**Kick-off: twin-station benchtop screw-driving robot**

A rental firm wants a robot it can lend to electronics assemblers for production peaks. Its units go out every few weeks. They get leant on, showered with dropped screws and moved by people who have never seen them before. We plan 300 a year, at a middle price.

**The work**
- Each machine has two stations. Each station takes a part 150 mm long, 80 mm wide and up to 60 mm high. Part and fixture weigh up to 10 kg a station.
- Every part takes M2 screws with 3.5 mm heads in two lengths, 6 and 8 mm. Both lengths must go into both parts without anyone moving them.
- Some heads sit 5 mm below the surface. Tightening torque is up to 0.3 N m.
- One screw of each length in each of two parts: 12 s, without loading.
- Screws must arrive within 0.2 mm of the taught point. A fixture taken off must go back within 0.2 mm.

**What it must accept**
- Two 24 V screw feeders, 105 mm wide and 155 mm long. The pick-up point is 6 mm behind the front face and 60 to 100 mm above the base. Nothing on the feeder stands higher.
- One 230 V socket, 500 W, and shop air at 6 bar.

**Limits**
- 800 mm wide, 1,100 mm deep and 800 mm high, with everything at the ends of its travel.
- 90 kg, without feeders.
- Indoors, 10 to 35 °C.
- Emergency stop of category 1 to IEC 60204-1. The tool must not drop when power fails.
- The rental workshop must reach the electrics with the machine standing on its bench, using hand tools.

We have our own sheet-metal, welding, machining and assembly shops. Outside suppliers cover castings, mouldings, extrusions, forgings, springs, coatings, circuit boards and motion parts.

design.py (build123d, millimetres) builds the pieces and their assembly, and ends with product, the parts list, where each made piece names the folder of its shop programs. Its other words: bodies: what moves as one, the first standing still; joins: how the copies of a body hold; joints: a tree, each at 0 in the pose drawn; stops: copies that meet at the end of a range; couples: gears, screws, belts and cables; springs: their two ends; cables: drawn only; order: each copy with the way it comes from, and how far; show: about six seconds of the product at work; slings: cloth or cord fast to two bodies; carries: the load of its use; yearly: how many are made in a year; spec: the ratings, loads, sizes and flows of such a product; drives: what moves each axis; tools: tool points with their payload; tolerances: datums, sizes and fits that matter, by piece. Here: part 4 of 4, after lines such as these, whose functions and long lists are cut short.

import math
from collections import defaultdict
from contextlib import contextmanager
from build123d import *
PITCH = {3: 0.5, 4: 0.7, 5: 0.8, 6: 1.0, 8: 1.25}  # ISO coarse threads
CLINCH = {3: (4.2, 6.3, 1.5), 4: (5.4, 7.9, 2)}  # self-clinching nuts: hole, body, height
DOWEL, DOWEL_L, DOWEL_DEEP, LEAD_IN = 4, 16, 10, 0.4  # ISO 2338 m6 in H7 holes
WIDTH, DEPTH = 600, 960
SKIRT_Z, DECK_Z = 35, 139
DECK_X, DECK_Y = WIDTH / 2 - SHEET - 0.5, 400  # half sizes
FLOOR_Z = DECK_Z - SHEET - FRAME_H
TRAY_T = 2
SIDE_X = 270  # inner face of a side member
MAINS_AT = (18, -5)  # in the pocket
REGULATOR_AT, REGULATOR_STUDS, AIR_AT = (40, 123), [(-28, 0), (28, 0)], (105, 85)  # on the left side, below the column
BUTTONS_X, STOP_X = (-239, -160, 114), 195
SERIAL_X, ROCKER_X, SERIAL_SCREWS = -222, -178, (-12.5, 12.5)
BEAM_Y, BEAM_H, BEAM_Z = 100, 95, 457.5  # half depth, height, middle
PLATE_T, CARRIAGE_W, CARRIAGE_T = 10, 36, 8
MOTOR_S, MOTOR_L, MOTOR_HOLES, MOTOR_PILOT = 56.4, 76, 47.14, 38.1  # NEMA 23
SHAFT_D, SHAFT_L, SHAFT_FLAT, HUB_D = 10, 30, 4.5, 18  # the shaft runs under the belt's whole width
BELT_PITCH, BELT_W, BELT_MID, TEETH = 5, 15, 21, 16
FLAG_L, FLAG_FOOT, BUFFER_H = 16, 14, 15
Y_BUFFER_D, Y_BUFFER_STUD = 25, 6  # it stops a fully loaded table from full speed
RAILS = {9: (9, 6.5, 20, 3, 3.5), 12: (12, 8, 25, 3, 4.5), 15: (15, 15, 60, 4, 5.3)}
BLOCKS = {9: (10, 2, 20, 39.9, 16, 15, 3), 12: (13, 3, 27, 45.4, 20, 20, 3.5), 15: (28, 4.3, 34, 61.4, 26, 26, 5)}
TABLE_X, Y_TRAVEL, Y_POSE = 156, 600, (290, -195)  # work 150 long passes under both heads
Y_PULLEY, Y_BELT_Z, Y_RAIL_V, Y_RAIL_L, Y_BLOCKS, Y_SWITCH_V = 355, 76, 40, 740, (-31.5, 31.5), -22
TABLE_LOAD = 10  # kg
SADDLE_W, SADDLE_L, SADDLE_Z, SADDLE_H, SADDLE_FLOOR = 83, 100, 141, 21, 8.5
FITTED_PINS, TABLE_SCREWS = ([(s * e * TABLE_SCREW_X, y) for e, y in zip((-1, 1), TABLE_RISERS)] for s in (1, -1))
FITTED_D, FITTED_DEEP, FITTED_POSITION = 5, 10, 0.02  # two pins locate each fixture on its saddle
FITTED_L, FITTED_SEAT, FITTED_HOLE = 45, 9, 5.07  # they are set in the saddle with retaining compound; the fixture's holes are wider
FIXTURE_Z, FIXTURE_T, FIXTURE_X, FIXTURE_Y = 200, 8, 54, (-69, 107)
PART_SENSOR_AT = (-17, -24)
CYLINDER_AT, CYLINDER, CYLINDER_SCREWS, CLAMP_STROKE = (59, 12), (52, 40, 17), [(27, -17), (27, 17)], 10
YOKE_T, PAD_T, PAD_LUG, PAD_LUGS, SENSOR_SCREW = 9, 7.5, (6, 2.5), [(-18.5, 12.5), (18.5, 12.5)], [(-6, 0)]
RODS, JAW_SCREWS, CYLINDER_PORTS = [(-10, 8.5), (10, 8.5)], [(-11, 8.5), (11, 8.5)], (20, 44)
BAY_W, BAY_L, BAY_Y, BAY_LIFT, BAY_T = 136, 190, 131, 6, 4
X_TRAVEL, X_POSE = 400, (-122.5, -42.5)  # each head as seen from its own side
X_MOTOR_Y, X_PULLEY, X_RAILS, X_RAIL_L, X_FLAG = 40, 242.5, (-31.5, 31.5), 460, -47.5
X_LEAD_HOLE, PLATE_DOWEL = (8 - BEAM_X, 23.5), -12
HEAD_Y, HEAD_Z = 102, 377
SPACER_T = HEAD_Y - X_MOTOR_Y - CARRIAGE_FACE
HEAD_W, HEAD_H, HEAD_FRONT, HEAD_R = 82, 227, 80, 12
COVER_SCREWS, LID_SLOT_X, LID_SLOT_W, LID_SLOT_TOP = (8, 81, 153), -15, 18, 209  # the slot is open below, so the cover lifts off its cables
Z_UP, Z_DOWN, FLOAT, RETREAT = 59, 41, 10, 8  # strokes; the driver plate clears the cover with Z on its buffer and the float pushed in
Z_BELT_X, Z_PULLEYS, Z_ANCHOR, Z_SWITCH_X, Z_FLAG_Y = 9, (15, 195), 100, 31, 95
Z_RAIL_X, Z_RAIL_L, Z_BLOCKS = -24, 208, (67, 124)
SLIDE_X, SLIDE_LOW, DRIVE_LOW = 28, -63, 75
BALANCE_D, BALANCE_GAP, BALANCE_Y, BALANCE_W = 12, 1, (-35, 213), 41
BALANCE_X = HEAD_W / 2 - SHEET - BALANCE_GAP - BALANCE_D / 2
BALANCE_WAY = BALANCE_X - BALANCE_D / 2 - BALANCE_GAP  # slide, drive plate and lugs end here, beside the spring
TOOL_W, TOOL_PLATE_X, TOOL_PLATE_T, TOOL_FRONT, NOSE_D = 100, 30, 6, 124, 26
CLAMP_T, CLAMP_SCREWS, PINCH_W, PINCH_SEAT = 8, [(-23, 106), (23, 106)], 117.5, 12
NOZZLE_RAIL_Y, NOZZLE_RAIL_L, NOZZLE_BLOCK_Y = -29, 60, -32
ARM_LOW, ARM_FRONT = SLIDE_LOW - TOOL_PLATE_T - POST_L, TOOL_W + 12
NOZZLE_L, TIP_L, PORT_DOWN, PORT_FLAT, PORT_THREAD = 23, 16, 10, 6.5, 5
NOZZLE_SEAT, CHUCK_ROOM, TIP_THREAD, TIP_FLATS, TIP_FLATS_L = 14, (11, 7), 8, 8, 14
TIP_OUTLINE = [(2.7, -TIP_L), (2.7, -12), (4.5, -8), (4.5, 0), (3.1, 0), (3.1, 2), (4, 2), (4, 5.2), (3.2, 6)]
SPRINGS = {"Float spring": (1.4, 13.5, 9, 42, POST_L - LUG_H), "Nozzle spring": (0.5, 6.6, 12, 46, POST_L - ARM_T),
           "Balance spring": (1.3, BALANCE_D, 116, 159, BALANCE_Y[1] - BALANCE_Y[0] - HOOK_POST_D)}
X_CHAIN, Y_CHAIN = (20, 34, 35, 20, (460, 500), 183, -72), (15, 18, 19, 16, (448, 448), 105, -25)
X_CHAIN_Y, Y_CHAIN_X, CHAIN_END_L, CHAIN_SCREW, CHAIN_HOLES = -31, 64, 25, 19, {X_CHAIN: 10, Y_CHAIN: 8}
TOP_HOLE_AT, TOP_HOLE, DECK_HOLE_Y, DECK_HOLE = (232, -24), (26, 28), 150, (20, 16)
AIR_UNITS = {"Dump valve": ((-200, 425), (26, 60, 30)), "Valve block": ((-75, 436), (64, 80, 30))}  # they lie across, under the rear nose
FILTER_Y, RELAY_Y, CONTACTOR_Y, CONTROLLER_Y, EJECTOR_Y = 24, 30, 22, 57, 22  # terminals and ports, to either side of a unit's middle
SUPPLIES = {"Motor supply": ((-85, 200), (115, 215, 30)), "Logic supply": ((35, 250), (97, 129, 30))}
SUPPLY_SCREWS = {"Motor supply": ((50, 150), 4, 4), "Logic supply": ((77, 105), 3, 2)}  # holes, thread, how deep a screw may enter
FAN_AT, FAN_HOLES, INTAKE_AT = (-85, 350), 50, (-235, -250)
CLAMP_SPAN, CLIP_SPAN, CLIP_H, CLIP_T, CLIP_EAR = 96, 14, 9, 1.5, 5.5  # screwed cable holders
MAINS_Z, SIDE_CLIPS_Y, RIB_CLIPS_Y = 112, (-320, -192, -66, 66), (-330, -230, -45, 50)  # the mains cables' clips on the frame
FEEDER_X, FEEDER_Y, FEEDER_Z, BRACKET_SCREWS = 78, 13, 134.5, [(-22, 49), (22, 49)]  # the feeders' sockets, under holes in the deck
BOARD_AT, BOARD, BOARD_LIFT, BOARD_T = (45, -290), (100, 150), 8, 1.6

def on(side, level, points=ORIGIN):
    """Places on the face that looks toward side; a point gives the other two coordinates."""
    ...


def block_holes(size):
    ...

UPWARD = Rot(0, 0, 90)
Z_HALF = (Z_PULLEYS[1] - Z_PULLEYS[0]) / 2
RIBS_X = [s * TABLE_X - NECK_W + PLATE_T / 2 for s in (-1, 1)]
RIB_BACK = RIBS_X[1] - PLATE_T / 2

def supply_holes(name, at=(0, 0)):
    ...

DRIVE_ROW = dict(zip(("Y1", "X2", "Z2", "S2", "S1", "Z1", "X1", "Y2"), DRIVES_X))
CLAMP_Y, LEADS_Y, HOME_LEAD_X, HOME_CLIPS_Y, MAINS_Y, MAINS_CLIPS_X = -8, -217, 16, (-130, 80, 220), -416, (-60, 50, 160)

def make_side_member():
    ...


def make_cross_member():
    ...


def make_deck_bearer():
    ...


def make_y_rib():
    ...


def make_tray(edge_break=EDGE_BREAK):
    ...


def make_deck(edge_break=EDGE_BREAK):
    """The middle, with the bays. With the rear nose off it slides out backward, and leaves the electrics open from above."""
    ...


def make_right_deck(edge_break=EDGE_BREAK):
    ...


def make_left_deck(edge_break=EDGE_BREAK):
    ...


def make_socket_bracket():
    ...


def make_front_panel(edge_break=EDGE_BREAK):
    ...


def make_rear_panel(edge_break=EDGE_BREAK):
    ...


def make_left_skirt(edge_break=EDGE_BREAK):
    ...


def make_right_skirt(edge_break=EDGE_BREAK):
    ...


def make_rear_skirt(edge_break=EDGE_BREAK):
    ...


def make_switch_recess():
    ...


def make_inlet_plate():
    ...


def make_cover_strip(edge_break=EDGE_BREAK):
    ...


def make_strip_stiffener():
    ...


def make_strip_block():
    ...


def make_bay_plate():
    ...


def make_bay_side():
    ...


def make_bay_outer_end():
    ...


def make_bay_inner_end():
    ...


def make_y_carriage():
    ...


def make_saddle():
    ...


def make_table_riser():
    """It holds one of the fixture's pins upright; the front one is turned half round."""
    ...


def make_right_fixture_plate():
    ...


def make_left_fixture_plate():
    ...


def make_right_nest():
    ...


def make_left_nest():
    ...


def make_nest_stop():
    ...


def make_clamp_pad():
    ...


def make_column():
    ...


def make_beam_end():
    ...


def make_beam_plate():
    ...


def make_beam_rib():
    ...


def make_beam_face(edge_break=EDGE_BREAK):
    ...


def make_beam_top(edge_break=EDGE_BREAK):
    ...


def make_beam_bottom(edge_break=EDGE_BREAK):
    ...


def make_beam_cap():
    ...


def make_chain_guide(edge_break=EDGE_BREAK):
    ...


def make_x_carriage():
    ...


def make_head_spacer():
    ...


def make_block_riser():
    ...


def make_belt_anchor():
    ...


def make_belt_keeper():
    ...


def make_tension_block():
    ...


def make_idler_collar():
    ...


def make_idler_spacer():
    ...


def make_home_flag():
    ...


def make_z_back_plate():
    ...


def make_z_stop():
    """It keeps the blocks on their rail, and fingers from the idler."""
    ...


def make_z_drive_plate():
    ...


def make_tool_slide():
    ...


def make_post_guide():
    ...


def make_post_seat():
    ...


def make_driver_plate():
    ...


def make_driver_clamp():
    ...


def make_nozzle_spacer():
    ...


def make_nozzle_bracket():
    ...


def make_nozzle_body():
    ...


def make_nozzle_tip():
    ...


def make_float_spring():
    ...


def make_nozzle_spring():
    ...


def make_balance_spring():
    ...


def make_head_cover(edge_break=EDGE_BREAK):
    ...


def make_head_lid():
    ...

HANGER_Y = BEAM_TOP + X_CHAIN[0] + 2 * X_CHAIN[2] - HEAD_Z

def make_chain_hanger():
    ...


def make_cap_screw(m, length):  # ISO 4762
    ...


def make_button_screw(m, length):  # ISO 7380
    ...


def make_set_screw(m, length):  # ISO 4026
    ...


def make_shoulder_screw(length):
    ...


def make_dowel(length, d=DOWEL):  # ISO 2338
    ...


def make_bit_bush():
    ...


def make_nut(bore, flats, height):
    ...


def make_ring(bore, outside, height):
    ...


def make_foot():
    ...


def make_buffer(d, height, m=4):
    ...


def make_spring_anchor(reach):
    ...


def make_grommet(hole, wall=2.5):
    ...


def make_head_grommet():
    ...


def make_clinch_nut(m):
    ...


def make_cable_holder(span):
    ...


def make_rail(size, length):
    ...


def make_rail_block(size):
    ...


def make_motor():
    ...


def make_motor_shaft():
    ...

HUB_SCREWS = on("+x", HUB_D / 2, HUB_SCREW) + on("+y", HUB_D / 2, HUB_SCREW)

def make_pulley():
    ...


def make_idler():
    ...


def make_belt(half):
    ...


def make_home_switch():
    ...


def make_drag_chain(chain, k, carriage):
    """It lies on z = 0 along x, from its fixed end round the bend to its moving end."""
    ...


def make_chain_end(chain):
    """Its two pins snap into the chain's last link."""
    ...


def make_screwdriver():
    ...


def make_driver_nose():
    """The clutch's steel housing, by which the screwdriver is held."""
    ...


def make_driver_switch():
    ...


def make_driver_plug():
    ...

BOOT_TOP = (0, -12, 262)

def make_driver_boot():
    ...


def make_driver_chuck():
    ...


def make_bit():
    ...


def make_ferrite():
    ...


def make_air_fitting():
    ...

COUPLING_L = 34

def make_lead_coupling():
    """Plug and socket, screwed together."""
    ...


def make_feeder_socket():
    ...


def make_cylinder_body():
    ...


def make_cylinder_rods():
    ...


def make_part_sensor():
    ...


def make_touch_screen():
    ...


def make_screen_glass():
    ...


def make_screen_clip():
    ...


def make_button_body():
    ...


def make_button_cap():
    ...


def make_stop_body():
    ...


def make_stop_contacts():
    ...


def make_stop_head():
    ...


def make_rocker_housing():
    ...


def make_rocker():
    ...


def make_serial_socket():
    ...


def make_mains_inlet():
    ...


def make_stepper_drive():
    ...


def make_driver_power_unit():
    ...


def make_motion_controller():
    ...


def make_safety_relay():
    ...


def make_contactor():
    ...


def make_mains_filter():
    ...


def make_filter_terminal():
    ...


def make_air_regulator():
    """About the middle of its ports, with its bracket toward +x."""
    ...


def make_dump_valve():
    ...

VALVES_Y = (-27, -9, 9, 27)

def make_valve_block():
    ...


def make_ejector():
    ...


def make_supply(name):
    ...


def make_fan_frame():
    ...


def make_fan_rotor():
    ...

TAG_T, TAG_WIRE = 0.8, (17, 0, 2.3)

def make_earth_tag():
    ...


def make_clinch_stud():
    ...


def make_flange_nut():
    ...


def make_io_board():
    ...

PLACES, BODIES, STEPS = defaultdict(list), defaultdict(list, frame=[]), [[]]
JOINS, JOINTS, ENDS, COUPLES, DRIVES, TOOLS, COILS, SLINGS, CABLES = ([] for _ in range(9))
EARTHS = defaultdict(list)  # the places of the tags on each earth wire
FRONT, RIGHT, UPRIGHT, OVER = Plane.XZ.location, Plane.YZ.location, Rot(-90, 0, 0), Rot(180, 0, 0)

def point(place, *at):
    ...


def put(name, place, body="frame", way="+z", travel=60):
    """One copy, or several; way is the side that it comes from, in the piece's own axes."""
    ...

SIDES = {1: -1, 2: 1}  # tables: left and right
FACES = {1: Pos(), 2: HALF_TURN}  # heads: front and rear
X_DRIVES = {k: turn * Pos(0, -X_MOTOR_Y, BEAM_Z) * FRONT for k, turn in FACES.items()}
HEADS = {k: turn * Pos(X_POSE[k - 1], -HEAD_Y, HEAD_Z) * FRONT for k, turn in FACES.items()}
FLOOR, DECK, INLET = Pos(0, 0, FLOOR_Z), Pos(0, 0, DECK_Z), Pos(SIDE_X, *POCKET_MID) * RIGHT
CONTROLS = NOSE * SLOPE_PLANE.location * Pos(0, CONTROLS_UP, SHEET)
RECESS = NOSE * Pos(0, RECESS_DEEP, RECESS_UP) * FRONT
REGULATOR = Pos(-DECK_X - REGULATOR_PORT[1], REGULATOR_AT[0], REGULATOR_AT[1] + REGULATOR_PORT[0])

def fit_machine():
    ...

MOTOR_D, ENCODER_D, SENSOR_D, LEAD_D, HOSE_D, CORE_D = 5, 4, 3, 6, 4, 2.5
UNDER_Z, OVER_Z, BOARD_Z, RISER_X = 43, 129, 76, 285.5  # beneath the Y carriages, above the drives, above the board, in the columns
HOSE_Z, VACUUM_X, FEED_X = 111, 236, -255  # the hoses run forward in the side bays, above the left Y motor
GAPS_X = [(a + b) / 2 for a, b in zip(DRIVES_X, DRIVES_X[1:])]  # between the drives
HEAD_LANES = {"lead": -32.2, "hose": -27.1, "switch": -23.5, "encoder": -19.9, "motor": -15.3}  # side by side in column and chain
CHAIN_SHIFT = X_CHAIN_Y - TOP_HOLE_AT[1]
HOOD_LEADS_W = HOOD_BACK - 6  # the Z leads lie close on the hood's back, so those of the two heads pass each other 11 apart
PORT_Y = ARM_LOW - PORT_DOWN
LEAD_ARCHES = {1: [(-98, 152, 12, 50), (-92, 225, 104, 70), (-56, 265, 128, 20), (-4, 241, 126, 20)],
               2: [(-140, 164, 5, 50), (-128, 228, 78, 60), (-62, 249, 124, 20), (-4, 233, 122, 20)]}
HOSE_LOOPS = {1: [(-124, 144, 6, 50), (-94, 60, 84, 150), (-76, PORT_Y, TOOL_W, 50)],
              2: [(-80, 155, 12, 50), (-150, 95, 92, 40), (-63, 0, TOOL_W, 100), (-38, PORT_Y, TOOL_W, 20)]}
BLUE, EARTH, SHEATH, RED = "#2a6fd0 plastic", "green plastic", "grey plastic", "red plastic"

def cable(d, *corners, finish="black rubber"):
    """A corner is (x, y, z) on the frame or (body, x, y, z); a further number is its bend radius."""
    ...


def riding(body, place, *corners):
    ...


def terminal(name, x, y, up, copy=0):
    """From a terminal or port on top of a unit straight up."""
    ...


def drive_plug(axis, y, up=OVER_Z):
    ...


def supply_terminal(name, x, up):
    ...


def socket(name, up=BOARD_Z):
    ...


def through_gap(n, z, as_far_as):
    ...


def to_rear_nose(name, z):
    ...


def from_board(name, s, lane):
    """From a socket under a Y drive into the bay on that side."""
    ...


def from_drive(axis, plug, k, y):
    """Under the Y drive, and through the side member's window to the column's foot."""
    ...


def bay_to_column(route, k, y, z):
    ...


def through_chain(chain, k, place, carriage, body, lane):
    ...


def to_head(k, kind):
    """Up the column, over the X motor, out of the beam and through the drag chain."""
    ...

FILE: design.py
def wire_head(k):
    head, body, tool, s = HEADS[k], f"carriage {k}", f"tool {k}", 1 if k == 1 else -1
    level, beside = HANGER_Y - X_CHAIN[0] / 2, -HEAD_W / 2 - 7

    def lane(kind):
        return -HEAD_Y - HEAD_LANES[kind] - CHAIN_SHIFT

    def into_hood(kind, y, *onward):
        """Round the hood's corner, and aslant through its slot."""
        return to_head(k, kind) + riding(body, head, (X_CHAIN[6], level, lane(kind)), (beside, y - 8, HOOD_LEADS_W),
                                         (LID_SLOT_X - 8, y, HOOD_LEADS_W), *onward)

    def turned_back(kind, r):
        """Outside the cover, under the chain's end."""
        return to_head(k, kind) + riding(body, head, (beside, level, lane(kind), r), (beside, level - 2 * r - 10, lane(kind), r))

    cable(MOTOR_D, *from_drive(f"Z{k}", 43, k, HEAD_LANES["motor"]), *into_hood("motor", 200, (LID_SLOT_X + 10, 203, -MOTOR_L)))
    cable(ENCODER_D, *from_drive(f"Z{k}", 29, k, HEAD_LANES["encoder"]), *into_hood("encoder", 195, (LID_SLOT_X + 10, 197, -MOTOR_L)))
    hole = (Z_SWITCH_X, Z_FLAG_Y + Z_UP + 5)
    cable(SENSOR_D, *bay_to_column(from_board(f"Z{k} home", s, 3), k, HEAD_LANES["switch"], 88),
          *into_hood("switch", 191, (LID_SLOT_X + 5, 190, -MOTOR_L - 5), (*hole, -MOTOR_L - 5), (*hole, PLATE_T)))
    fixed, (bend,) = turned_back("lead", 19), riding(body, head, LEAD_ARCHES[k][0])
    coupling = Plane(fixed[-1][1:4], z_dir=Vector(bend[1:4]) - Vector(fixed[-1][1:4])).offset(20).location
    put("Lead coupling", coupling, body)  # the screwdriver's own lead, which wears, unplugs here
    pins = riding(body, coupling, (0, 0, COUPLING_L / 2))
    cable(LEAD_D, *from_drive(f"S{k}", 36, k, HEAD_LANES["lead"]), *fixed, *pins)
    cable(LEAD_D, *pins, bend, *riding(tool, head, *LEAD_ARCHES[k][1:], (0, SLIDE_LOW + CLAMP_T + BOOT_TOP[2], TOOL_W - BOOT_TOP[1])))
    a, b = (Vector(p[1]) for p in CABLES[-1]["through"][-4:-2])
    put("Ferrite", Plane((a + b) / 2, z_dir=b - a).location, tool, "-z")  # it comes moulded on the lead, and sways with it
    port = terminal("Ejector", 0, 0, HOSE_Z, 2 - k)
    cable(HOSE_D, *port, (s * VACUUM_X, *port[1][1:]), (s * VACUUM_X, DECK_HOLE_Y, HOSE_Z),
          *riding("frame", FACES[k], (VACUUM_X, HEAD_LANES["hose"], 100), (RISER_X, HEAD_LANES["hose"], 100)), *turned_back("hose", 22),
          *riding(body, head, *HOSE_LOOPS[k][:1]), *riding(f"nozzle {k}", head, *HOSE_LOOPS[k][1:], (-PORT_FLAT - 9, PORT_Y, TOOL_W)))


def wire_beam(k):
    drive, s = X_DRIVES[k], 1 if k == 1 else -1
    for d, plug, y in ((MOTOR_D, 43, 10), (ENCODER_D, 29, 26)):
        cable(d, *from_drive(f"X{k}", plug, k, y), *riding("frame", FACES[k], (RISER_X, y, BEAM_Z - 12), (X_PULLEY + MOTOR_S / 2, y, BEAM_Z)))
    cable(SENSOR_D, *bay_to_column(from_board(f"X{k} home", -s, 2), 3 - k, 0, 94),
          *riding("frame", drive, (-RISER_X, X_LEAD_HOLE[1], -X_MOTOR_Y), (*X_LEAD_HOLE, 12 - X_MOTOR_Y), (*X_LEAD_HOLE, 24),
                  (X_FLAG - X_TRAVEL / 2 - 3.5, X_RAILS[1] - 4.5, 24)))


def wire_table(k):
    s, body, pose, rib = SIDES[k], f"table {k}", Y_POSE[k - 1], RIBS_X[k - 1]
    chain_x, fixture, x = s * (TABLE_X + Y_CHAIN_X), Pos(s * TABLE_X, pose, FIXTURE_Z), DRIVE_ROW[f"Y{k}"]
    for d, plug, back, y in ((MOTOR_D, 43, 45, -46), (ENCODER_D, 29, 66, -52)):
        if k == 1:
            way = [(x + 3, y, OVER_Z), (x + 3, y, UNDER_Z), (rib - back, y, UNDER_Z), (rib - back, 250, UNDER_Z), (rib - back, 295, Y_BELT_Z),
                   (rib - back, Y_PULLEY - MOTOR_S / 2, Y_BELT_Z)]
        else:
            way = [(x, 50, OVER_Z), (rib - back, Y_PULLEY, OVER_Z), (rib - back, Y_PULLEY, Y_BELT_Z + MOTOR_S / 2)]
        cable(d, *drive_plug(f"Y{k}", plug), *way)
    *way, (_, y, _) = from_board(f"Y{k} home", s, 0)
    over = [(-85, UNDER_Z), (-65, 48), (45, 48), (65, UNDER_Z)]  # the cables that cross to the column
    cable(SENSOR_D, *way, *[(rib + HOME_LEAD_X, *p) for p in ((y, UNDER_Z), *over, (260, UNDER_Z), (280, 50), (Y_TRAVEL / 2 - 3.5, 50))])

    def to_table(lane, z):
        return [(chain_x + lane, DECK_HOLE_Y, z), (chain_x + lane, DECK_HOLE_Y, DECK_Z + Y_CHAIN[0] / 2),
                *through_chain(Y_CHAIN, k, DECK * Pos(chain_x, 0) * UPWARD, pose, body, -lane)]

    under, sensor_x = -FIXTURE_T - Y_CHAIN[0] / 2, s * (PART_SENSOR_AT[0] + 6)
    cable(SENSOR_D, *from_board(f"part {k}", s, 1), *to_table(0, 90),
          *riding(body, fixture, (s * Y_CHAIN_X, 14, under), (s * 30, 14, -20), (sensor_x, PART_SENSOR_AT[1], -20), (sensor_x, PART_SENSOR_AT[1], 0)))
    for side, port in zip((-1, 1), CYLINDER_PORTS):
        lane, x, z = s * side * 4, s * (CYLINDER_AT[0] + port), CYLINDER[2] / 2
        valve = terminal("Valve block", 2.5 * side - 23.5, VALVES_Y[4 - k], HOSE_Z)
        cable(HOSE_D, *valve, (chain_x + lane, *valve[1][1:]), *to_table(lane, HOSE_Z),
              *riding(body, fixture, (s * Y_CHAIN_X + lane, 66, under), (x, 66, z), (x, CYLINDER_AT[1] + CYLINDER[1] / 2 + 9, z)))


def wire_mains():
    """Only the short cores from inlet to filter are single; the rest is sheathed cable."""
    for x, at, colour in ((-7, 0, "brown plastic"), (7, -10, "blue plastic")):
        tab, end = point(INLET * Pos(*MAINS_AT), x, 3, -32), terminal("Mains filter", at, FILTER_Y, 92)
        cable(CORE_D, tab, (end[0][0], *tab[1:]), *end[::-1], finish=colour)

    def to_switch(x, window, s):
        """Forward in the frame's clips, down into the front nose, and along it."""
        tabs, y = point(RECESS, ROCKER_X + 3.5 * s, 0, -20), MAINS_Y - 3.3 * s
        return [(x, 90, MAINS_Z), (x, -345, MAINS_Z), (window, -375, 100), (window, y, 100), (window, y, UNDER_Z), (-90, y, UNDER_Z),
                (tabs[0], y, tabs[2]), tabs]

    side, rib = (x - (CLIP_T + CLIP_H) / 2 for x in (SIDE_X, RIB_BACK))
    start = terminal("Mains filter", 0, -FILTER_Y, 96)
    cable(LEAD_D, *start, (side, *start[1][1:]), *to_switch(side, 245, 1), finish=SHEATH)
    cable(LEAD_D, *terminal("Contactor", 14, CONTACTOR_Y, 122), *to_switch(rib, 92, -1), finish=SHEATH)
    cable(LEAD_D, *terminal("Contactor", 4, CONTACTOR_Y, 122), *supply_terminal("Logic supply", 25, 122)[::-1], finish=SHEATH)
    cable(LEAD_D, *terminal("Contactor", 4, -CONTACTOR_Y, 122), *supply_terminal("Motor supply", 25, 122)[::-1], finish=SHEATH)


def wire_power():
    start = supply_terminal("Motor supply", -27, 128)
    cable(MOTOR_D, *start, (start[0][0], -90, 128), *drive_plug("Y1", 6.5, 128)[::-1], finish=RED)
    for a, b in zip(DRIVE_ROW, list(DRIVE_ROW)[1:]):
        cable(MOTOR_D, *drive_plug(a, -6.5, 128), *drive_plug(b, 6.5, 128)[::-1], finish=RED)
    cable(ENCODER_D, *socket("supply", 108), *through_gap(5, 108, 0), *supply_terminal("Logic supply", 10, 108)[::-1], finish=RED)
    cable(ENCODER_D, *socket("logic out", 90), *terminal("Motion controller", 40, -CONTROLLER_Y, 90)[::-1], finish=RED)
    cable(SENSOR_D, *socket("fan", 72), *through_gap(3, 72, 300), (GAPS_X[3], FAN_AT[1], 50), (FAN_AT[0] + 30, FAN_AT[1], 50))
    for k, s in SIDES.items():
        z = 100 - 4 * k
        cable(SENSOR_D, *socket(f"feeder {k}", z), *through_gap(6, z, -60), (FEEDER_X, s * FEEDER_Y, z), (FEEDER_X, s * FEEDER_Y, FEEDER_Z - 20))


def wire_earth():
    def from_tag(place, straight):
        return [point(place * Pos(run, 0), *TAG_WIRE) for run in (0, straight)]

    pin, tag = point(INLET * Pos(*MAINS_AT), 0, 7, -32), point(EARTHS["mains"][0], *TAG_WIRE)
    cable(CORE_D, pin, (tag[0], *pin[1:]), (tag[0], pin[1], tag[2]), tag, finish=EARTH)
    way = from_tag(EARTHS["filter"][0], 18)
    cable(CORE_D, *way, (*way[1][:2], 94), *terminal("Mains filter", 10, FILTER_Y, 94)[::-1], finish=EARTH)
    for name in SUPPLIES:
        way = from_tag(EARTHS[name.lower()][0], 12)
        cable(CORE_D, *way, (*way[1][:2], 72), *supply_terminal(name, 17, 72)[::-1], finish=EARTH)
    for wire, (runs, between) in {"inlet plate": ((13, 18), [(240, 295, 107)]), "frame": ((33, 12), []), "front nose": ((12, 45), []),
                                  "rear nose": ((12, 33), []), "left deck": ((15, 12), [(-213, 445, 96)]), "deck": ((13, 13), [(90, 432, 112)]),
                                  "right deck": ((12, 12), [(233, 435, 108)])}.items():
        first, second = (from_tag(place, run) for place, run in zip(EARTHS[wire], runs))
        cable(CORE_D, *first, *between, *second[::-1], finish=EARTH)


def wire_controls():
    for n, axis in enumerate(DRIVE_ROW):
        cable(ENCODER_D, *terminal("Motion controller", -42 + 12 * n, CONTROLLER_Y, 126), *drive_plug(axis, -36, 126)[::-1], finish=SHEATH)
    cable(MOTOR_D, *socket("controller", 92), *terminal("Motion controller", 47, -22, 92)[::-1], finish=SHEATH)
    for n, (name, x) in enumerate(zip(("reset", "start 1", "start 2"), BUTTONS_X)):
        way, end = riding("frame", CONTROLS, (x, 0, -30), (x, 0, -54 + 4 * n)), socket(name, 72)
        cable(SENSOR_D, *way, (end[0][0] + 10, *way[1][2:]), (end[0][0] + 10, -330, 72), *end[::-1])
    for x, end in ((55, socket("screen", 95)), (-55, terminal("Motion controller", 25, -CONTROLLER_Y, 95))):
        cable(ENCODER_D, *riding("frame", CONTROLS, (x, 25, -27), (x, 25, -40)), *end[::-1])
    cable(ENCODER_D, *riding("frame", RECESS, (SERIAL_X, 0, -8), (SERIAL_X, 0, -40)), (-120, -422, 90),
          *terminal("Motion controller", -40, -CONTROLLER_Y, 90)[::-1], finish=SHEATH)


def wire_stop():
    """Stop button, the reset button's second contact, board and contactor each have a cable of their own to the safety relay."""
    def to_relay(x, z):
        return [*through_gap(4, z, 30), *terminal("Safety relay", x, -RELAY_Y, 120)[::-1]]

    for d, contact, window, at, z in ((ENCODER_D, (STOP_X + 5, 6, -42), 28, 8, 94), (SENSOR_D, (BUTTONS_X[0], -5, -30), 36, -16, 88)):
        way = riding("frame", CONTROLS, contact, (*contact[:2], -55))
        cable(d, *way, (window, *way[1][2:]), (window, -370, z), *to_relay(at, z), finish="yellow plastic")
    cable(ENCODER_D, *socket("relay", 100), *to_relay(-7, 100))
    cable(ENCODER_D, *terminal("Safety relay", 12, RELAY_Y, 115), *terminal("Contactor", -14, CONTACTOR_Y, 115)[::-1], finish="yellow plastic")


def wire_air():
    outlet, (x, y), low = point(REGULATOR, 0, 34, 0), AIR_UNITS["Dump valve"][0], FLOOR_Z + 18
    half, block_end = AIR_UNITS["Dump valve"][1][1] / 2, AIR_UNITS["Valve block"][0][0] - AIR_UNITS["Valve block"][1][1] / 2
    cable(LEAD_D, outlet, (outlet[0], AIR_AT[0], outlet[2]), (outlet[0], *AIR_AT), (FEED_X, *AIR_AT), (FEED_X, 250, HOSE_Z), (FEED_X, y, HOSE_Z),
          (FEED_X, y, low), (x - half, y, low), finish=BLUE)
    cable(LEAD_D, (x + half, y, low), (block_end, y, low), finish=BLUE)
    cable(SENSOR_D, *to_rear_nose("dump", 86), (-150, DECK_Y + 5, 86), *terminal("Dump valve", 0, 0, 86)[::-1])
    cable(SENSOR_D, *to_rear_nose("valves", 89.5), *terminal("Valve block", -22, VALVES_Y[0], 89.5)[::-1])
    for k in FACES:
        cable(HOSE_D, *terminal("Valve block", 16 - 12 * k, VALVES_Y[2 - k], 96), *terminal("Ejector", 0, EJECTOR_Y, 96, 2 - k)[::-1], finish=BLUE)
        z = 100 - 3.5 * k
        end = terminal("Ejector", 0, -EJECTOR_Y, z, 2 - k)
        cable(SENSOR_D, *to_rear_nose(f"vacuum {k}", z), (end[0][0] - 20, DECK_Y + 5, z), *end[::-1])


def wire_machine():
    wire_mains()
    wire_power()
    wire_earth()
    wire_controls()
    wire_stop()
    wire_air()
    for k in (1, 2):
        wire_table(k)
        wire_beam(k)
        wire_head(k)


fit_machine()
wire_machine()

# ---------------------------------------------------------------- pieces
WHITE, BLACK, CREAM, GREY = "#ecebe6 paint", "black plastic", "#f7f3ea plastic", "#6d7074 plastic"
MADE = {
    ("aluminium 6061-T6", "aluminium"): [
        "Side member", "Cross member", "Deck bearer", "Y rib", "Y carriage", "Saddle", "Beam end", "Beam plate", "Beam rib", "X carriage",
        "Head spacer", "Block riser", "Belt anchor", "Z back plate", "Z drive plate", "Tool slide", "Post guide", "Post seat", "Driver plate",
        "Driver clamp", "Nozzle spacer", "Nozzle bracket"],
    ("aluminium 6061-T6", WHITE): ["Strip block", "Bay plate"],
    ("aluminium 6061-T6", "#1b1c20 anodised aluminium"): ["Bay side", "Bay outer end", "Bay inner end"],
    ("aluminium 6061-T6", "#c9c2ab anodised aluminium"): ["Left fixture plate", "Right fixture plate", "Table riser"],
    ("aluminium 6063-T6", WHITE): ["Column"],
    ("steel DC01", WHITE): [
        "Tray", "Deck", "Left deck", "Right deck", "Front panel", "Rear panel", "Left skirt", "Right skirt", "Rear skirt", "Switch recess",
        "Inlet plate", "Cover strip", "Beam face", "Beam top", "Beam bottom", "Beam cap", "Head cover", "Head lid", "Chain hanger", "Chain guide"],
    ("steel DC01", "zinc steel"): ["Belt keeper", "Home flag", "Socket bracket"],
    ("mild steel S235", "zinc steel"): ["Tension block", "Z stop"],
    ("mild steel S235", WHITE): ["Strip stiffener"],
    ("stainless steel 303", "stainless steel"): ["Idler collar", "Idler spacer", "Nozzle body", "Nozzle tip"],
    ("acetal (POM)", CREAM): ["Left nest", "Right nest", "Nest stop", "Clamp pad"],
    ("spring steel", "steel"): list(SPRINGS),
    ("FR4", "green plastic"): ["IO board"],
}


def thread(d, place, length, male=False, pitch=None):
    """A thread that runs from a face into the work."""
    return {"male": male, "d": d, "pitch": pitch or PITCH[d], "from": point(place), "to": point(place, 0, 0, -length)}


def tapped(d, places, length):
    return [thread(d, p, length) for p in places]


def bought(what, material, finish, grams, *threads, **more):
    return {"bought": what, "material": material, "finish": finish, "grams": grams, **({"threads": list(threads)} if threads else {}), **more}


def belt_piece(half):
    length = round(4 * half + TEETH * BELT_PITCH)
    return bought(f"timing belt HTD 5M, 15 wide, {length} long, steel cords", "rubber", "black rubber", round(0.06 * length), flexible=True)


def guide_name(size):
    return f"profile rail size {size} with block"


STEPPER = "closed-loop stepper motor NEMA 23, 1.2 N m, 48 V 2.8 A, shaft 10 x 30 for 280 N of belt pull, with 1000-line encoder"
DRIVER = "electric screwdriver: DC planetary gear motor 30 V 60 W, 0.55 N m, 1000 rpm, with steel nose, clutch switch and suppression"
AIR_CYLINDER = "twin-rod air cylinder, 2 x bore 10, stroke 10, 6 bar"
HMI, BUTTON = "touch screen 4.3 inch 24 V 5 W with clips", "push button 19 mm 24 V 2 A, momentary, spring return, two closing contacts"
EMERGENCY, SWITCH = "emergency stop button 22 mm 24 V 3 A, latching, two opening contacts", "rocker switch 250 V 10 A, two poles"
FAN = "fan 60 x 25, 24 V 2 W"
CHAINS = {axis: f"drag chain, {high} x {wide} outside, R{r}, with end brackets" for axis, (high, wide, r, *_) in (("X", X_CHAIN), ("Y", Y_CHAIN))}
SCREW_KINDS = {"Cap": "ISO4762", "Button": "ISO7380", "Set": "ISO4026"}
PIECES = {name: {"folder": name.lower().replace(" ", "_"), "material": material, "finish": finish} for (material, finish), names in MADE.items()
          for name in names}
PIECES["Nozzle body"]["threads"] = [*tapped(TIP_THREAD, on("-z", -NOZZLE_L), TIP_THREAD),
                                    *tapped(PORT_THREAD, on("-x", -PORT_FLAT, [(0, -PORT_DOWN)]), 4)]
PIECES["Nozzle tip"]["threads"] = [thread(TIP_THREAD, Pos(0, 0, TIP_OUTLINE[-1][1]), 4, True)]
PIECES |= {
    "Stepper motor": bought(STEPPER, "steel", "#202124 paint", 772),
    "Motor shaft": bought(STEPPER, "steel", "steel", 49),
    "Pulley": bought("timing pulley HTD 5M, 16 teeth, bore 10", "aluminium", "aluminium", 23, *tapped(4, HUB_SCREWS, (HUB_D - SHAFT_D) / 2)),
    "Idler": bought("toothed idler pulley HTD 5M, 16 teeth, for two 625 bearings", "aluminium", "aluminium", 13),
    "Bearing inner ring": {"bought": "BEARING 625"},
    "Bearing outer ring": {"bought": "BEARING 625"},
    "X belt": belt_piece(X_PULLEY), "Y belt": belt_piece(Y_PULLEY), "Z belt": belt_piece(Z_HALF),
    **{name: bought(guide_name(size), "steel", "steel", round(per_mm * length)) for name, size, length, per_mm in (
        ("X rail", 12, X_RAIL_L, 0.65), ("Y rail", 15, Y_RAIL_L, 1.45), ("Z rail", 12, Z_RAIL_L, 0.65), ("Nozzle rail", 9, NOZZLE_RAIL_L, 0.38))},
    **{f"Rail block {size}": bought(guide_name(size), "steel", "steel", grams,
                                    *tapped(RAILS[size][3], on("+z", BLOCKS[size][0], block_holes(size)), BLOCKS[size][6]))
       for size, grams in ((9, 26), (12, 54), (15, 180))},
    "Home switch": bought("slotted photoelectric home switch 24 V 15 mA", "ABS", BLACK, 4),
    "Large buffer": bought(f"rubber buffer {Y_BUFFER_D} x {BUFFER_H} with M{Y_BUFFER_STUD} stud", "rubber", "black rubber", 15,
                           thread(Y_BUFFER_STUD, Pos(), 2 * Y_BUFFER_STUD, True)),
    "Buffer": bought("rubber buffer 15 x 15 with M4 stud", "rubber", "black rubber", 5, thread(4, Pos(), 8, True)),
    "Small buffer": bought("rubber buffer 10 x 15 with M4 stud", "rubber", "black rubber", 3, thread(4, Pos(), 8, True)),
    **{f"{axis} drag chain {k}": bought(CHAINS[axis], "PA6", BLACK, grams, flexible=True) for axis, grams in (("X", 150), ("Y", 70)) for k in (1, 2)},
    **{f"{axis} chain end": bought(CHAINS[axis], "PA6", BLACK, 4) for axis in CHAINS},
    "Screwdriver": bought(DRIVER, "ABS", BLACK, 335),
    "Driver nose": bought(DRIVER, "steel", "blackened steel", 85),
    "Driver chuck": bought(DRIVER, "steel", "steel", 20),
    "Driver switch": bought(DRIVER, "ABS", "#c8202f plastic", 2),
    "Driver plug": bought(DRIVER, "zinc", "chrome", 10),
    "Driver boot": bought(DRIVER, "PVC", BLACK, 14),
    "Ferrite": bought("moulded ferrite sleeve for a 6 mm lead", "PVC", BLACK, 12),
    "Bit": bought("screwdriver bit PH0, 4 mm half-moon shank, 70 long", "steel", "steel", 5),
    "Bit bush": bought("sintered bronze bush 4 x 8 x 8", "sintered bronze SINT-A50, oil-soaked", "bronze", 2),
    "Cylinder body": bought(AIR_CYLINDER, "aluminium", "aluminium", 85, *[t for side, s in (("+y", 1), ("-y", -1)) for t in tapped(
        5, on(side, s * CYLINDER[1] / 2, [(x, CYLINDER[2] / 2) for x in CYLINDER_PORTS]), 6)]),
    "Cylinder rods": bought(AIR_CYLINDER, "steel", "blackened steel", 34, *tapped(3, on("-x", -YOKE_T, JAW_SCREWS), 7)),
    "Air fitting": bought("push-in fitting M5 for 4 mm tube, with seal", "brass", "chrome", 4, thread(5, Pos(), 3, True)),
    "Part sensor": bought("reflective photoelectric sensor 24 V 15 mA", "ABS", BLACK, 2),
    "Lead coupling": bought("GX16 in-line plug and socket, 6 pins, 125 V 5 A", "zinc", "chrome", 24),
    "Feeder socket": bought("keyed push-pull panel socket M12, 4 pins, 24 V 2 A", "brass", "chrome", 8, thread(12, Pos(), 14, True, 1)),
    "Socket nut": bought("panel nut M12x1", "brass", "chrome", 1.2, thread(12, OVER, 2.5, pitch=1)),
    "Touch screen": bought(HMI, "ABS", GREY, 230), "Screen glass": bought(HMI, "glass", "#1c1f26 plastic", 18),
    "Screen clip": bought(HMI, "steel", "zinc steel", 6),
    "Button body": bought(BUTTON, "stainless steel", "stainless steel", 22, thread(19, Pos(), 16, True, 1)),
    "Button cap": bought(BUTTON, "stainless steel", "stainless steel", 4),
    "Button nut": bought("panel nut M19x1", "brass", "chrome", 4, thread(19, OVER, 3, pitch=1)),
    "Stop button body": bought(EMERGENCY, "PA6", BLACK, 12, thread(22, Pos(), 9, True, 1.5)),
    "Stop button head": bought(EMERGENCY, "PA6", "#c8202f plastic", 10),
    "Stop contacts": bought(EMERGENCY, "PA6", BLACK, 30),
    "Stop button nut": bought("panel nut M22x1.5", "PA6", BLACK, 2, thread(22, OVER, 6, pitch=1.5)),
    "Stop collar": bought("yellow legend disc 40 for a 22 mm stop button", "ABS", "#e9a81b plastic", 1),
    "Mains switch": bought(SWITCH, "PA6", BLACK, 4), "Rocker": bought(SWITCH, "PA6", "#8c1a20 plastic", 1),
    "Serial socket": bought("D-sub socket, 9 pins", "steel", BLACK, 6),
    "Mains inlet": bought("IEC C14 mains inlet 250 V with 5 A fuse", "PA6", BLACK, 17),
    "Stepper drive": bought("closed-loop stepper driver 48 V, 5 A peak", "aluminium", "#202124 paint", 230),
    "Driver power unit": bought("screwdriver power unit, 48 V in, 30 V 2 A out", "aluminium", GREY, 220),
    "Motion controller": bought("eight-axis motion controller 24 V 6 W", "steel", GREY, 420),
    "Safety relay": bought("two-channel safety relay 24 V 2 W, two instant contacts and one delayed 0.5 s, 24 V 3 A each", "PA6", "#e9c21b plastic", 220),
    "Contactor": bought("mini contactor 230 V 9 A with mirror contact, coil 24 V 3 W with suppressor", "PA6", GREY, 220),
    "Mains filter": bought("mains filter 250 V 6 A", "steel", "zinc steel", 116), "Filter terminal": bought("mains filter 250 V 6 A", "PA6", GREY, 2),
    "Motor supply": bought("enclosed power supply, 230 V in, 48 V 7.3 A 350 W out", "aluminium", "aluminium", 760),
    "Logic supply": bought("enclosed power supply, 230 V in, 24 V 4.5 A 108 W out", "aluminium", "aluminium", 340),
    "Air regulator": bought("air filter-regulator, 0.5 to 6 bar, with shut-off slide, drain cock, gauge and bracket", "aluminium", "aluminium", 360),
    "Regulator stud": {"bought": "STUD M4x8"},
    "Regulator nut": bought("serrated flange nut M4", "steel", "zinc steel", 1.5, thread(4, OVER, 4.6)),
    "Dump valve": bought("3/2 solenoid valve 24 V 1 W, vents when off, with silencer", "aluminium", "aluminium", 110),
    "Valve block": bought("manifold with four 5/2 solenoid valves 24 V 1 W", "aluminium", "aluminium", 330),
    "Ejector": bought("vacuum ejector with vacuum switch 24 V", "PA6", GREY, 60),
    "Fan frame": bought(FAN, "PBT", BLACK, 38), "Fan rotor": bought(FAN, "PBT", BLACK, 26),
    "Earth tag": bought("ring terminal M4 for the earth wire", "copper", "zinc steel", 1),
    "Earth stud": {"bought": "STUD M4x8"},
    "Earth nut": bought("serrated flange nut M4", "steel", "zinc steel", 1.5, thread(4, OVER, 4.6)),
    "Toothed washer": bought("toothed lock washer M4", "steel", "zinc steel", 0.2),
    "Dowel": {"bought": f"ISO2338 {DOWEL}x{DOWEL_L}"},
    "Long dowel": {"bought": f"ISO2338 {DOWEL}x{SPACER_T + 12}"},
    "Fixture pin": {"bought": f"ISO2338 {FITTED_D}x{FITTED_L}"},
    "Standoff": {"bought": "STANDOFF M3x10"},
    "Nut M3": {"bought": "ISO4032 M3"},
    **{f"Clinch nut M{m}": {"bought": f"CLINCH M{m}"} for m in CLINCH},
    "Cable clamp": bought("flat cable clamp, 96 wide, for two M3 screws", "PA6", GREY, 4),
    "Cable clip": bought("cable clip, 14 wide, for an M3 screw", "PA6", GREY, 1),
    "Bay spacer": bought("aluminium spacer 4.3 x 10 x 6", "aluminium", "aluminium", 1),
    "Foot": bought("machine foot 28 x 35 with M8 stud and rubber pad", "steel", BLACK, 70, thread(8, Pos(0, 0, FLOOR_Z - TRAY_T + 18), 18, True)),
    "Deck grommet": bought("rectangular rubber grommet 20 x 16", "rubber", "black rubber", 1),
    "Beam grommet": bought("rectangular rubber grommet 26 x 28", "rubber", "black rubber", 1.5),
    "Head grommet": bought("rubber grommet strip for 1.5 sheet, 120 long", "rubber", "black rubber", 1),
    **{f"{size} spring anchor": bought(f"spring anchor post M3, {size.lower()}", "steel", "steel", grams, thread(3, Pos(), 6, True))
       for size, grams in (("Short", 2), ("Long", 5))},
    **{f"Shoulder screw 5x{n}, thread lock": bought(f"shoulder screw 5 x {n}, M4", "steel", "steel", n // 5 + 1, thread(4, Pos(0, 0, -n), 6, True))
       for n in (20, 40)},
    **{name: {"bought": f"{SCREW_KINDS[name.split()[0]]} {name.split()[2].rstrip(',')}",
              "finish": "zinc steel" if "Button" in name else "blackened steel"}
       for name in sorted(PLACES) if " screw M" in name},
}
for supply, (_, size, deep) in SUPPLY_SCREWS.items():
    PIECES[supply]["threads"] = tapped(size, on("-z", 0, supply_holes(supply)), deep)


def work_cycle():
    """Each head fetches a screw from its bay and drives it into the part on one table; then they pass each other and do so on the other."""
    tool_line, moves, turns = HEAD_Y + TOOL_W, [], 0

    def both(seconds, **values):
        moves.append({"move": {f"{name}{k}" if len(name) == 1 else f"{name} {k}": v[k - 1] if isinstance(v, list) else v
                               for name, v in values.items() for k in (1, 2)}, "seconds": seconds})

    both(0.3, clamp=CLAMP_STROKE, Z=50)
    for side, across, along in ((1, -15, 70), (-1, 20, -30)):
        both(1.1, X=[-x for x in X_POSE], Y=[side * SIDES[k] * tool_line - along - Y_POSE[k - 1] for k in SIDES])
        both(0.3, Z=-30, spindle=turns + 360)
        both(0.3, Z=50)
        both(0.4, X=[across - side * TABLE_X - x for x in X_POSE])
        turns += 1800
        both(0.3, Z=-8)
        both(0.4, Z=-20, nozzle=RETREAT - 1, float=5, spindle=turns)
        both(0.3, Z=50, nozzle=0, float=0)
    both(0.8, X=0, Y=0)
    both(0.3, clamp=0, Z=0)
    return moves


def copies(name, piece):
    return [place * piece for place in PLACES[name]]


if __name__ == "__main__":
    assembly = Compound(children=[
        *copies("Side member", make_side_member()),  # Side member
        *copies("Cross member", make_cross_member()),  # Cross member
        *copies("Deck bearer", make_deck_bearer()),  # Deck bearer
        *copies("Y rib", make_y_rib()),  # Y rib
        *copies("Y carriage", make_y_carriage()),  # Y carriage
        *copies("Saddle", make_saddle()),  # Saddle
        *copies("Beam end", make_beam_end()),  # Beam end
        *copies("Beam plate", make_beam_plate()),  # Beam plate
        *copies("Beam rib", make_beam_rib()),  # Beam rib
        *copies("X carriage", make_x_carriage()),  # X carriage
        *copies("Head spacer", make_head_spacer()),  # Head spacer
        *copies("Block riser", make_block_riser()),  # Block riser
        *copies("Belt anchor", make_belt_anchor()),  # Belt anchor
        *copies("Z back plate", make_z_back_plate()),  # Z back plate
        *copies("Z drive plate", make_z_drive_plate()),  # Z drive plate
        *copies("Tool slide", make_tool_slide()),  # Tool slide
        *copies("Post guide", make_post_guide()),  # Post guide
        *copies("Post seat", make_post_seat()),  # Post seat
        *copies("Driver plate", make_driver_plate()),  # Driver plate
        *copies("Driver clamp", make_driver_clamp()),  # Driver clamp
        *copies("Nozzle spacer", make_nozzle_spacer()),  # Nozzle spacer
        *copies("Nozzle bracket", make_nozzle_bracket()),  # Nozzle bracket
        *copies("Strip block", make_strip_block()),  # Strip block
        *copies("Bay plate", make_bay_plate()),  # Bay plate
        *copies("Bay side", make_bay_side()),  # Bay side
        *copies("Bay outer end", make_bay_outer_end()),  # Bay outer end
        *copies("Bay inner end", make_bay_inner_end()),  # Bay inner end
        *copies("Left fixture plate", make_left_fixture_plate()),  # Left fixture plate
        *copies("Right fixture plate", make_right_fixture_plate()),  # Right fixture plate
        *copies("Table riser", make_table_riser()),  # Table riser
        *copies("Column", make_column()),  # Column
        *copies("Tray", make_tray()),  # Tray
        *copies("Deck", make_deck()),  # Deck
        *copies("Left deck", make_left_deck()),  # Left deck
        *copies("Right deck", make_right_deck()),  # Right deck
        *copies("Socket bracket", make_socket_bracket()),  # Socket bracket
        *copies("Front panel", make_front_panel()),  # Front panel
        *copies("Rear panel", make_rear_panel()),  # Rear panel
        *copies("Left skirt", make_left_skirt()),  # Left skirt
        *copies("Right skirt", make_right_skirt()),  # Right skirt
        *copies("Rear skirt", make_rear_skirt()),  # Rear skirt
        *copies("Switch recess", make_switch_recess()),  # Switch recess
        *copies("Inlet plate", make_inlet_plate()),  # Inlet plate
        *copies("Cover strip", make_cover_strip()),  # Cover strip
        *copies("Beam face", make_beam_face()),  # Beam face
        *copies("Beam top", make_beam_top()),  # Beam top
        *copies("Beam bottom", make_beam_bottom()),  # Beam bottom
        *copies("Beam cap", make_beam_cap()),  # Beam cap
        *copies("Head cover", make_head_cover()),  # Head cover
        *copies("Head lid", make_head_lid()),  # Head lid
        *copies("Chain hanger", make_chain_hanger()),  # Chain hanger
        *copies("Chain guide", make_chain_guide()),  # Chain guide
        *copies("Belt keeper", make_belt_keeper()),  # Belt keeper
        *copies("Home flag", make_home_flag()),  # Home flag
        *copies("Tension block", make_tension_block()),  # Tension block
        *copies("Z stop", make_z_stop()),  # Z stop
        *copies("Strip stiffener", make_strip_stiffener()),  # Strip stiffener
        *copies("Idler collar", make_idler_collar()),  # Idler collar
        *copies("Idler spacer", make_idler_spacer()),  # Idler spacer
        *copies("Nozzle body", make_nozzle_body()),  # Nozzle body
        *copies("Nozzle tip", make_nozzle_tip()),  # Nozzle tip
        *copies("Left nest", make_left_nest()),  # Left nest
        *copies("Right nest", make_right_nest()),  # Right nest
        *copies("Nest stop", make_nest_stop()),  # Nest stop
        *copies("Clamp pad", make_clamp_pad()),  # Clamp pad
        *copies("Float spring", make_float_spring()),  # Float spring
        *copies("Nozzle spring", make_nozzle_spring()),  # Nozzle spring
        *copies("Balance spring", make_balance_spring()),  # Balance spring
        *copies("IO board", make_io_board()),  # IO board
        *copies("Stepper motor", make_motor()),  # Stepper motor
        *copies("Motor shaft", make_motor_shaft()),  # Motor shaft
        *copies("Pulley", make_pulley()),  # Pulley
        *copies("Idler", make_idler()),  # Idler
        *copies("Bearing inner ring", make_ring(5, 8.5, 5)),  # Bearing inner ring
        *copies("Bearing outer ring", make_ring(9.1, 16, 5)),  # Bearing outer ring
        *copies("X belt", make_belt(X_PULLEY)),  # X belt
        *copies("Y belt", make_belt(Y_PULLEY)),  # Y belt
        *copies("Z belt", make_belt(Z_HALF)),  # Z belt
        *copies("X rail", make_rail(12, X_RAIL_L)),  # X rail
        *copies("Y rail", make_rail(15, Y_RAIL_L)),  # Y rail
        *copies("Z rail", make_rail(12, Z_RAIL_L)),  # Z rail
        *copies("Nozzle rail", make_rail(9, NOZZLE_RAIL_L)),  # Nozzle rail
        *copies("Rail block 9", make_rail_block(9)),  # Rail block 9
        *copies("Rail block 12", make_rail_block(12)),  # Rail block 12
        *copies("Rail block 15", make_rail_block(15)),  # Rail block 15
        *copies("Home switch", make_home_switch()),  # Home switch
        *copies("Large buffer", make_buffer(Y_BUFFER_D, BUFFER_H, Y_BUFFER_STUD)),  # Large buffer
        *copies("Buffer", make_buffer(15, BUFFER_H)),  # Buffer
        *copies("Small buffer", make_buffer(10, BUFFER_H)),  # Small buffer

        *copies("X drag chain 1", make_drag_chain(X_CHAIN, 1, X_POSE[0])),  # X drag chain 1
        *copies("X drag chain 2", make_drag_chain(X_CHAIN, 2, X_POSE[1])),  # X drag chain 2
        *copies("Y drag chain 1", make_drag_chain(Y_CHAIN, 1, Y_POSE[0])),  # Y drag chain 1
        *copies("Y drag chain 2", make_drag_chain(Y_CHAIN, 2, Y_POSE[1])),  # Y drag chain 2
        *copies("X chain end", make_chain_end(X_CHAIN)),  # X chain end
        *copies("Y chain end", make_chain_end(Y_CHAIN)),  # Y chain end
        *copies("Screwdriver", make_screwdriver()),  # Screwdriver
        *copies("Driver chuck", make_driver_chuck()),  # Driver chuck
        *copies("Driver switch", make_driver_switch()),  # Driver switch
        *copies("Driver plug", make_driver_plug()),  # Driver plug
        *copies("Driver boot", make_driver_boot()),  # Driver boot
        *copies("Ferrite", make_ferrite()),  # Ferrite
        *copies("Driver nose", make_driver_nose()),  # Driver nose
        *copies("Bit", make_bit()),  # Bit
        *copies("Bit bush", make_bit_bush()),  # Bit bush
        *copies("Cylinder body", make_cylinder_body()),  # Cylinder body
        *copies("Cylinder rods", make_cylinder_rods()),  # Cylinder rods
        *copies("Air fitting", make_air_fitting()),  # Air fitting
        *copies("Part sensor", make_part_sensor()),  # Part sensor
        *copies("Lead coupling", make_lead_coupling()),  # Lead coupling
        *copies("Feeder socket", make_feeder_socket()),  # Feeder socket
        *copies("Socket nut", make_nut(12, 14, 2.5)),  # Socket nut
        *copies("Touch screen", make_touch_screen()),  # Touch screen
        *copies("Screen glass", make_screen_glass()),  # Screen glass
        *copies("Screen clip", make_screen_clip()),  # Screen clip
        *copies("Button body", make_button_body()),  # Button body
        *copies("Button cap", make_button_cap()),  # Button cap
        *copies("Button nut", make_nut(19, 22, 3)),  # Button nut
        *copies("Stop button body", make_stop_body()),  # Stop button body
        *copies("Stop button head", make_stop_head()),  # Stop button head
        *copies("Stop contacts", make_stop_contacts()),  # Stop contacts
        *copies("Stop button nut", make_nut(22, 27, 6)),  # Stop button nut
        *copies("Stop collar", make_ring(22.3, 40, 1)),  # Stop collar
        *copies("Mains switch", make_rocker_housing()),  # Mains switch
        *copies("Rocker", make_rocker()),  # Rocker
        *copies("Serial socket", make_serial_socket()),  # Serial socket
        *copies("Mains inlet", make_mains_inlet()),  # Mains inlet
        *copies("Stepper drive", make_stepper_drive()),  # Stepper drive
        *copies("Driver power unit", make_driver_power_unit()),  # Driver power unit
        *copies("Motion controller", make_motion_controller()),  # Motion controller
        *copies("Safety relay", make_safety_relay()),  # Safety relay
        *copies("Contactor", make_contactor()),  # Contactor
        *copies("Mains filter", make_mains_filter()),  # Mains filter
        *copies("Filter terminal", make_filter_terminal()),  # Filter terminal
        *copies("Motor supply", make_supply("Motor supply")),  # Motor supply
        *copies("Logic supply", make_supply("Logic supply")),  # Logic supply
        *copies("Air regulator", make_air_regulator()),  # Air regulator
        *copies("Regulator stud", make_clinch_stud()),  # Regulator stud
        *copies("Regulator nut", make_flange_nut()),  # Regulator nut
        *copies("Dump valve", make_dump_valve()),  # Dump valve
        *copies("Valve block", make_valve_block()),  # Valve block
        *copies("Ejector", make_ejector()),  # Ejector
        *copies("Fan frame", make_fan_frame()),  # Fan frame
        *copies("Fan rotor", make_fan_rotor()),  # Fan rotor
        *copies("Earth tag", make_earth_tag()),  # Earth tag
        *copies("Earth stud", make_clinch_stud()),  # Earth stud
        *copies("Earth nut", make_flange_nut()),  # Earth nut
        *copies("Toothed washer", make_ring(4.3, 8, 0.5)),  # Toothed washer
        *copies("Dowel", make_dowel(DOWEL_L)),  # Dowel
        *copies("Long dowel", make_dowel(SPACER_T + 12)),  # Long dowel
        *copies("Fixture pin", make_dowel(FITTED_L, FITTED_D)),  # Fixture pin
        *copies("Standoff", make_ring(3, CLINCH[3][0], TRAY_T + BOARD_LIFT)),  # Standoff
        *copies("Nut M3", make_nut(3, 5.5, 2.4)),  # Nut M3
        *copies("Clinch nut M3", make_clinch_nut(3)),  # Clinch nut M3
        *copies("Clinch nut M4", make_clinch_nut(4)),  # Clinch nut M4
        *copies("Cable clamp", make_cable_holder(CLAMP_SPAN)),  # Cable clamp
        *copies("Cable clip", make_cable_holder(CLIP_SPAN)),  # Cable clip
        *copies("Bay spacer", make_ring(4.3, 10, BAY_LIFT)),  # Bay spacer
        *copies("Foot", make_foot()),  # Foot
        *copies("Deck grommet", make_grommet(DECK_HOLE)),  # Deck grommet
        *copies("Beam grommet", make_grommet(TOP_HOLE)),  # Beam grommet
        *copies("Head grommet", make_head_grommet()),  # Head grommet
        *copies("Short spring anchor", make_spring_anchor(BALANCE_X - BALANCE_WAY)),  # Short spring anchor
        *copies("Long spring anchor", make_spring_anchor(BALANCE_W - PLATE_T)),  # Long spring anchor
        *copies("Shoulder screw 5x20, thread lock", make_shoulder_screw(20)),  # Shoulder screw 5x20, thread lock
        *copies("Shoulder screw 5x40, thread lock", make_shoulder_screw(40)),  # Shoulder screw 5x40, thread lock
        *copies("Button screw M3x4, thread lock", make_button_screw(3, 4)),  # Button screw M3x4, thread lock
        *copies("Button screw M3x6, thread lock", make_button_screw(3, 6)),  # Button screw M3x6, thread lock
        *copies("Button screw M3x8", make_button_screw(3, 8)),  # Button screw M3x8
        *copies("Button screw M3x8, thread lock", make_button_screw(3, 8)),  # Button screw M3x8, thread lock
        *copies("Button screw M4x10", make_button_screw(4, 10)),  # Button screw M4x10
        *copies("Button screw M4x6, thread lock", make_button_screw(4, 6)),  # Button screw M4x6, thread lock
        *copies("Button screw M4x8", make_button_screw(4, 8)),  # Button screw M4x8
        *copies("Cap screw M3x10, thread lock", make_cap_screw(3, 10)),  # Cap screw M3x10, thread lock
        *copies("Cap screw M3x16", make_cap_screw(3, 16)),  # Cap screw M3x16
        *copies("Cap screw M3x20, nylon patch", make_cap_screw(3, 20)),  # Cap screw M3x20, nylon patch
        *copies("Cap screw M3x20, thread lock", make_cap_screw(3, 20)),  # Cap screw M3x20, thread lock
        *copies("Cap screw M4x10, thread lock", make_cap_screw(4, 10)),  # Cap screw M4x10, thread lock
        *copies("Cap screw M4x12, thread lock", make_cap_screw(4, 12)),  # Cap screw M4x12, thread lock
        *copies("Cap screw M4x14, thread lock", make_cap_screw(4, 14)),  # Cap screw M4x14, thread lock
        *copies("Cap screw M4x16, thread lock", make_cap_screw(4, 16)),  # Cap screw M4x16, thread lock
        *copies("Cap screw M4x20, thread lock", make_cap_screw(4, 20)),  # Cap screw M4x20, thread lock
        *copies("Cap screw M4x30, thread lock", make_cap_screw(4, 30)),  # Cap screw M4x30, thread lock
        *copies("Cap screw M4x40", make_cap_screw(4, 40)),  # Cap screw M4x40
        *copies("Cap screw M5x20", make_cap_screw(5, 20)),  # Cap screw M5x20
        *copies("Cap screw M5x35, thread lock", make_cap_screw(5, 35)),  # Cap screw M5x35, thread lock
        *copies("Cap screw M6x25", make_cap_screw(6, 25)),  # Cap screw M6x25
        *copies("Cap screw M8x110", make_cap_screw(8, 110)),  # Cap screw M8x110
        *copies("Cap screw M8x60", make_cap_screw(8, 60)),  # Cap screw M8x60
        *copies("Set screw M3x5, thread lock", make_set_screw(3, 5)),  # Set screw M3x5, thread lock
        *copies("Set screw M4x4, thread lock", make_set_screw(4, 4)),  # Set screw M4x4, thread lock
        *copies("Set screw M5x5, thread sealant", make_set_screw(5, 5)),  # Set screw M5x5, thread sealant
    ])

product = {
    "name": "Dual-station back-to-back benchtop screw-driving gantry robot",
    "yearly": 300,
    "pieces": PIECES,
    "bodies": dict(BODIES),
    "joins": JOINS,
    "joints": JOINTS,
    "stops": ENDS,
    "couples": COUPLES,
    "springs": COILS,
    "slings": SLINGS,
    # 230 V 5 A: fused inlet, filter, two-pole rocker switch; then the logic supply, and through the contactor the motor supply.
    # Earth: the inlet's wire has a stud of its own in the tray; filter, both supplies, inlet plate, frame, the three decks and both noses
    # each have a wire to a further stud.
    # 48 V from the motor supply, which limits at 7.3 A, looped in 2 x 1 mm2 along six stepper drives and two screwdriver power units (30 V 2 A).
    # A drive gives up to 5 A a phase, and takes 1.2 A from the 48 V at rated force and full speed; a power unit takes 1.4 A, while X and Y stand.
    # 24 V 4.5 A from the logic supply to the I/O board, whose 3 A fuse feeds controller, touch screen, safety relay, contactor coil, fan and sensors.
    # Switched 24 V, 0.8 A, from an instant contact of the safety relay: dump valve, four valves (MOSFET outputs of the board) and two feeder sockets.
    # Motors X1, X2, Y1, Y2, Z1, Z2 (2.8 A): each has its drive, a 4 x 0.5 mm2 motor cable, an encoder cable, and a step cable from the controller. No brakes.
    # Screwdrivers S1, S2: each has its power unit and a 6 mm lead with the clutch signal, and a coupling at the chain's end.
    # Six home switches, two part sensors, two vacuum switches, two feeders (screw ready) and three buttons: a 3 mm lead each to an input of the I/O board.
    # Stop button, category 1: both contacts to the safety relay. At once it vents the air and opens RUN, on which the controller brakes all axes
    # (a full table in 0.2 s and 82 mm); 0.5 s later it drops the contactor. Reset: the button's second contact, in series with the contactor's mirror contact.
    # Air, 6 bar: shut-off, filter and regulator outside, set to 5 bar; dump valve; valve block; two hoses to each clamp, and one through an ejector to each nozzle.
    "cables": CABLES,
    "drives": DRIVES,
    "tools": TOOLS,
    "carries": [{"on": [f"{hand} nest-1"], "newtons": 10 * TABLE_LOAD} for hand in ("Left", "Right")],
    # any fixture goes on any saddle: the two fitted holes of each are reamed in one set-up
    "tolerances": {name: {"features": [{"at": [x + d / 2, y, z], "size": "H7", "position": FITTED_POSITION} for x, y in FITTED_PINS]}
                   for name, d, z in [("Saddle", FITTED_D, SADDLE_H - 2)] + [(f"{hand} fixture plate", FITTED_HOLE, 2 - FIXTURE_T) for hand in ("Left", "Right")]},
    "order": STEPS[0],
    "show": work_cycle(),
    "spec": {"size": [WIDTH + 66, DEPTH, 640], "grams": 75000, "volts": 230, "watts": 500,
             # in the tip the way is a ring round the bit: 7 mm2, and 3.5 mm2 in the throat, against 4.9 mm2 in the hose's 2.5 bore
             "flows": [{"of": "air", "bar": -0.4, "bore": 2.5, "in": point(head, 0, ARM_LOW - NOZZLE_L - TIP_L + 1, TOOL_W),
                        "out": point(head, -PORT_FLAT - 6, PORT_Y, TOOL_W)} for head in HEADS.values()]},
}
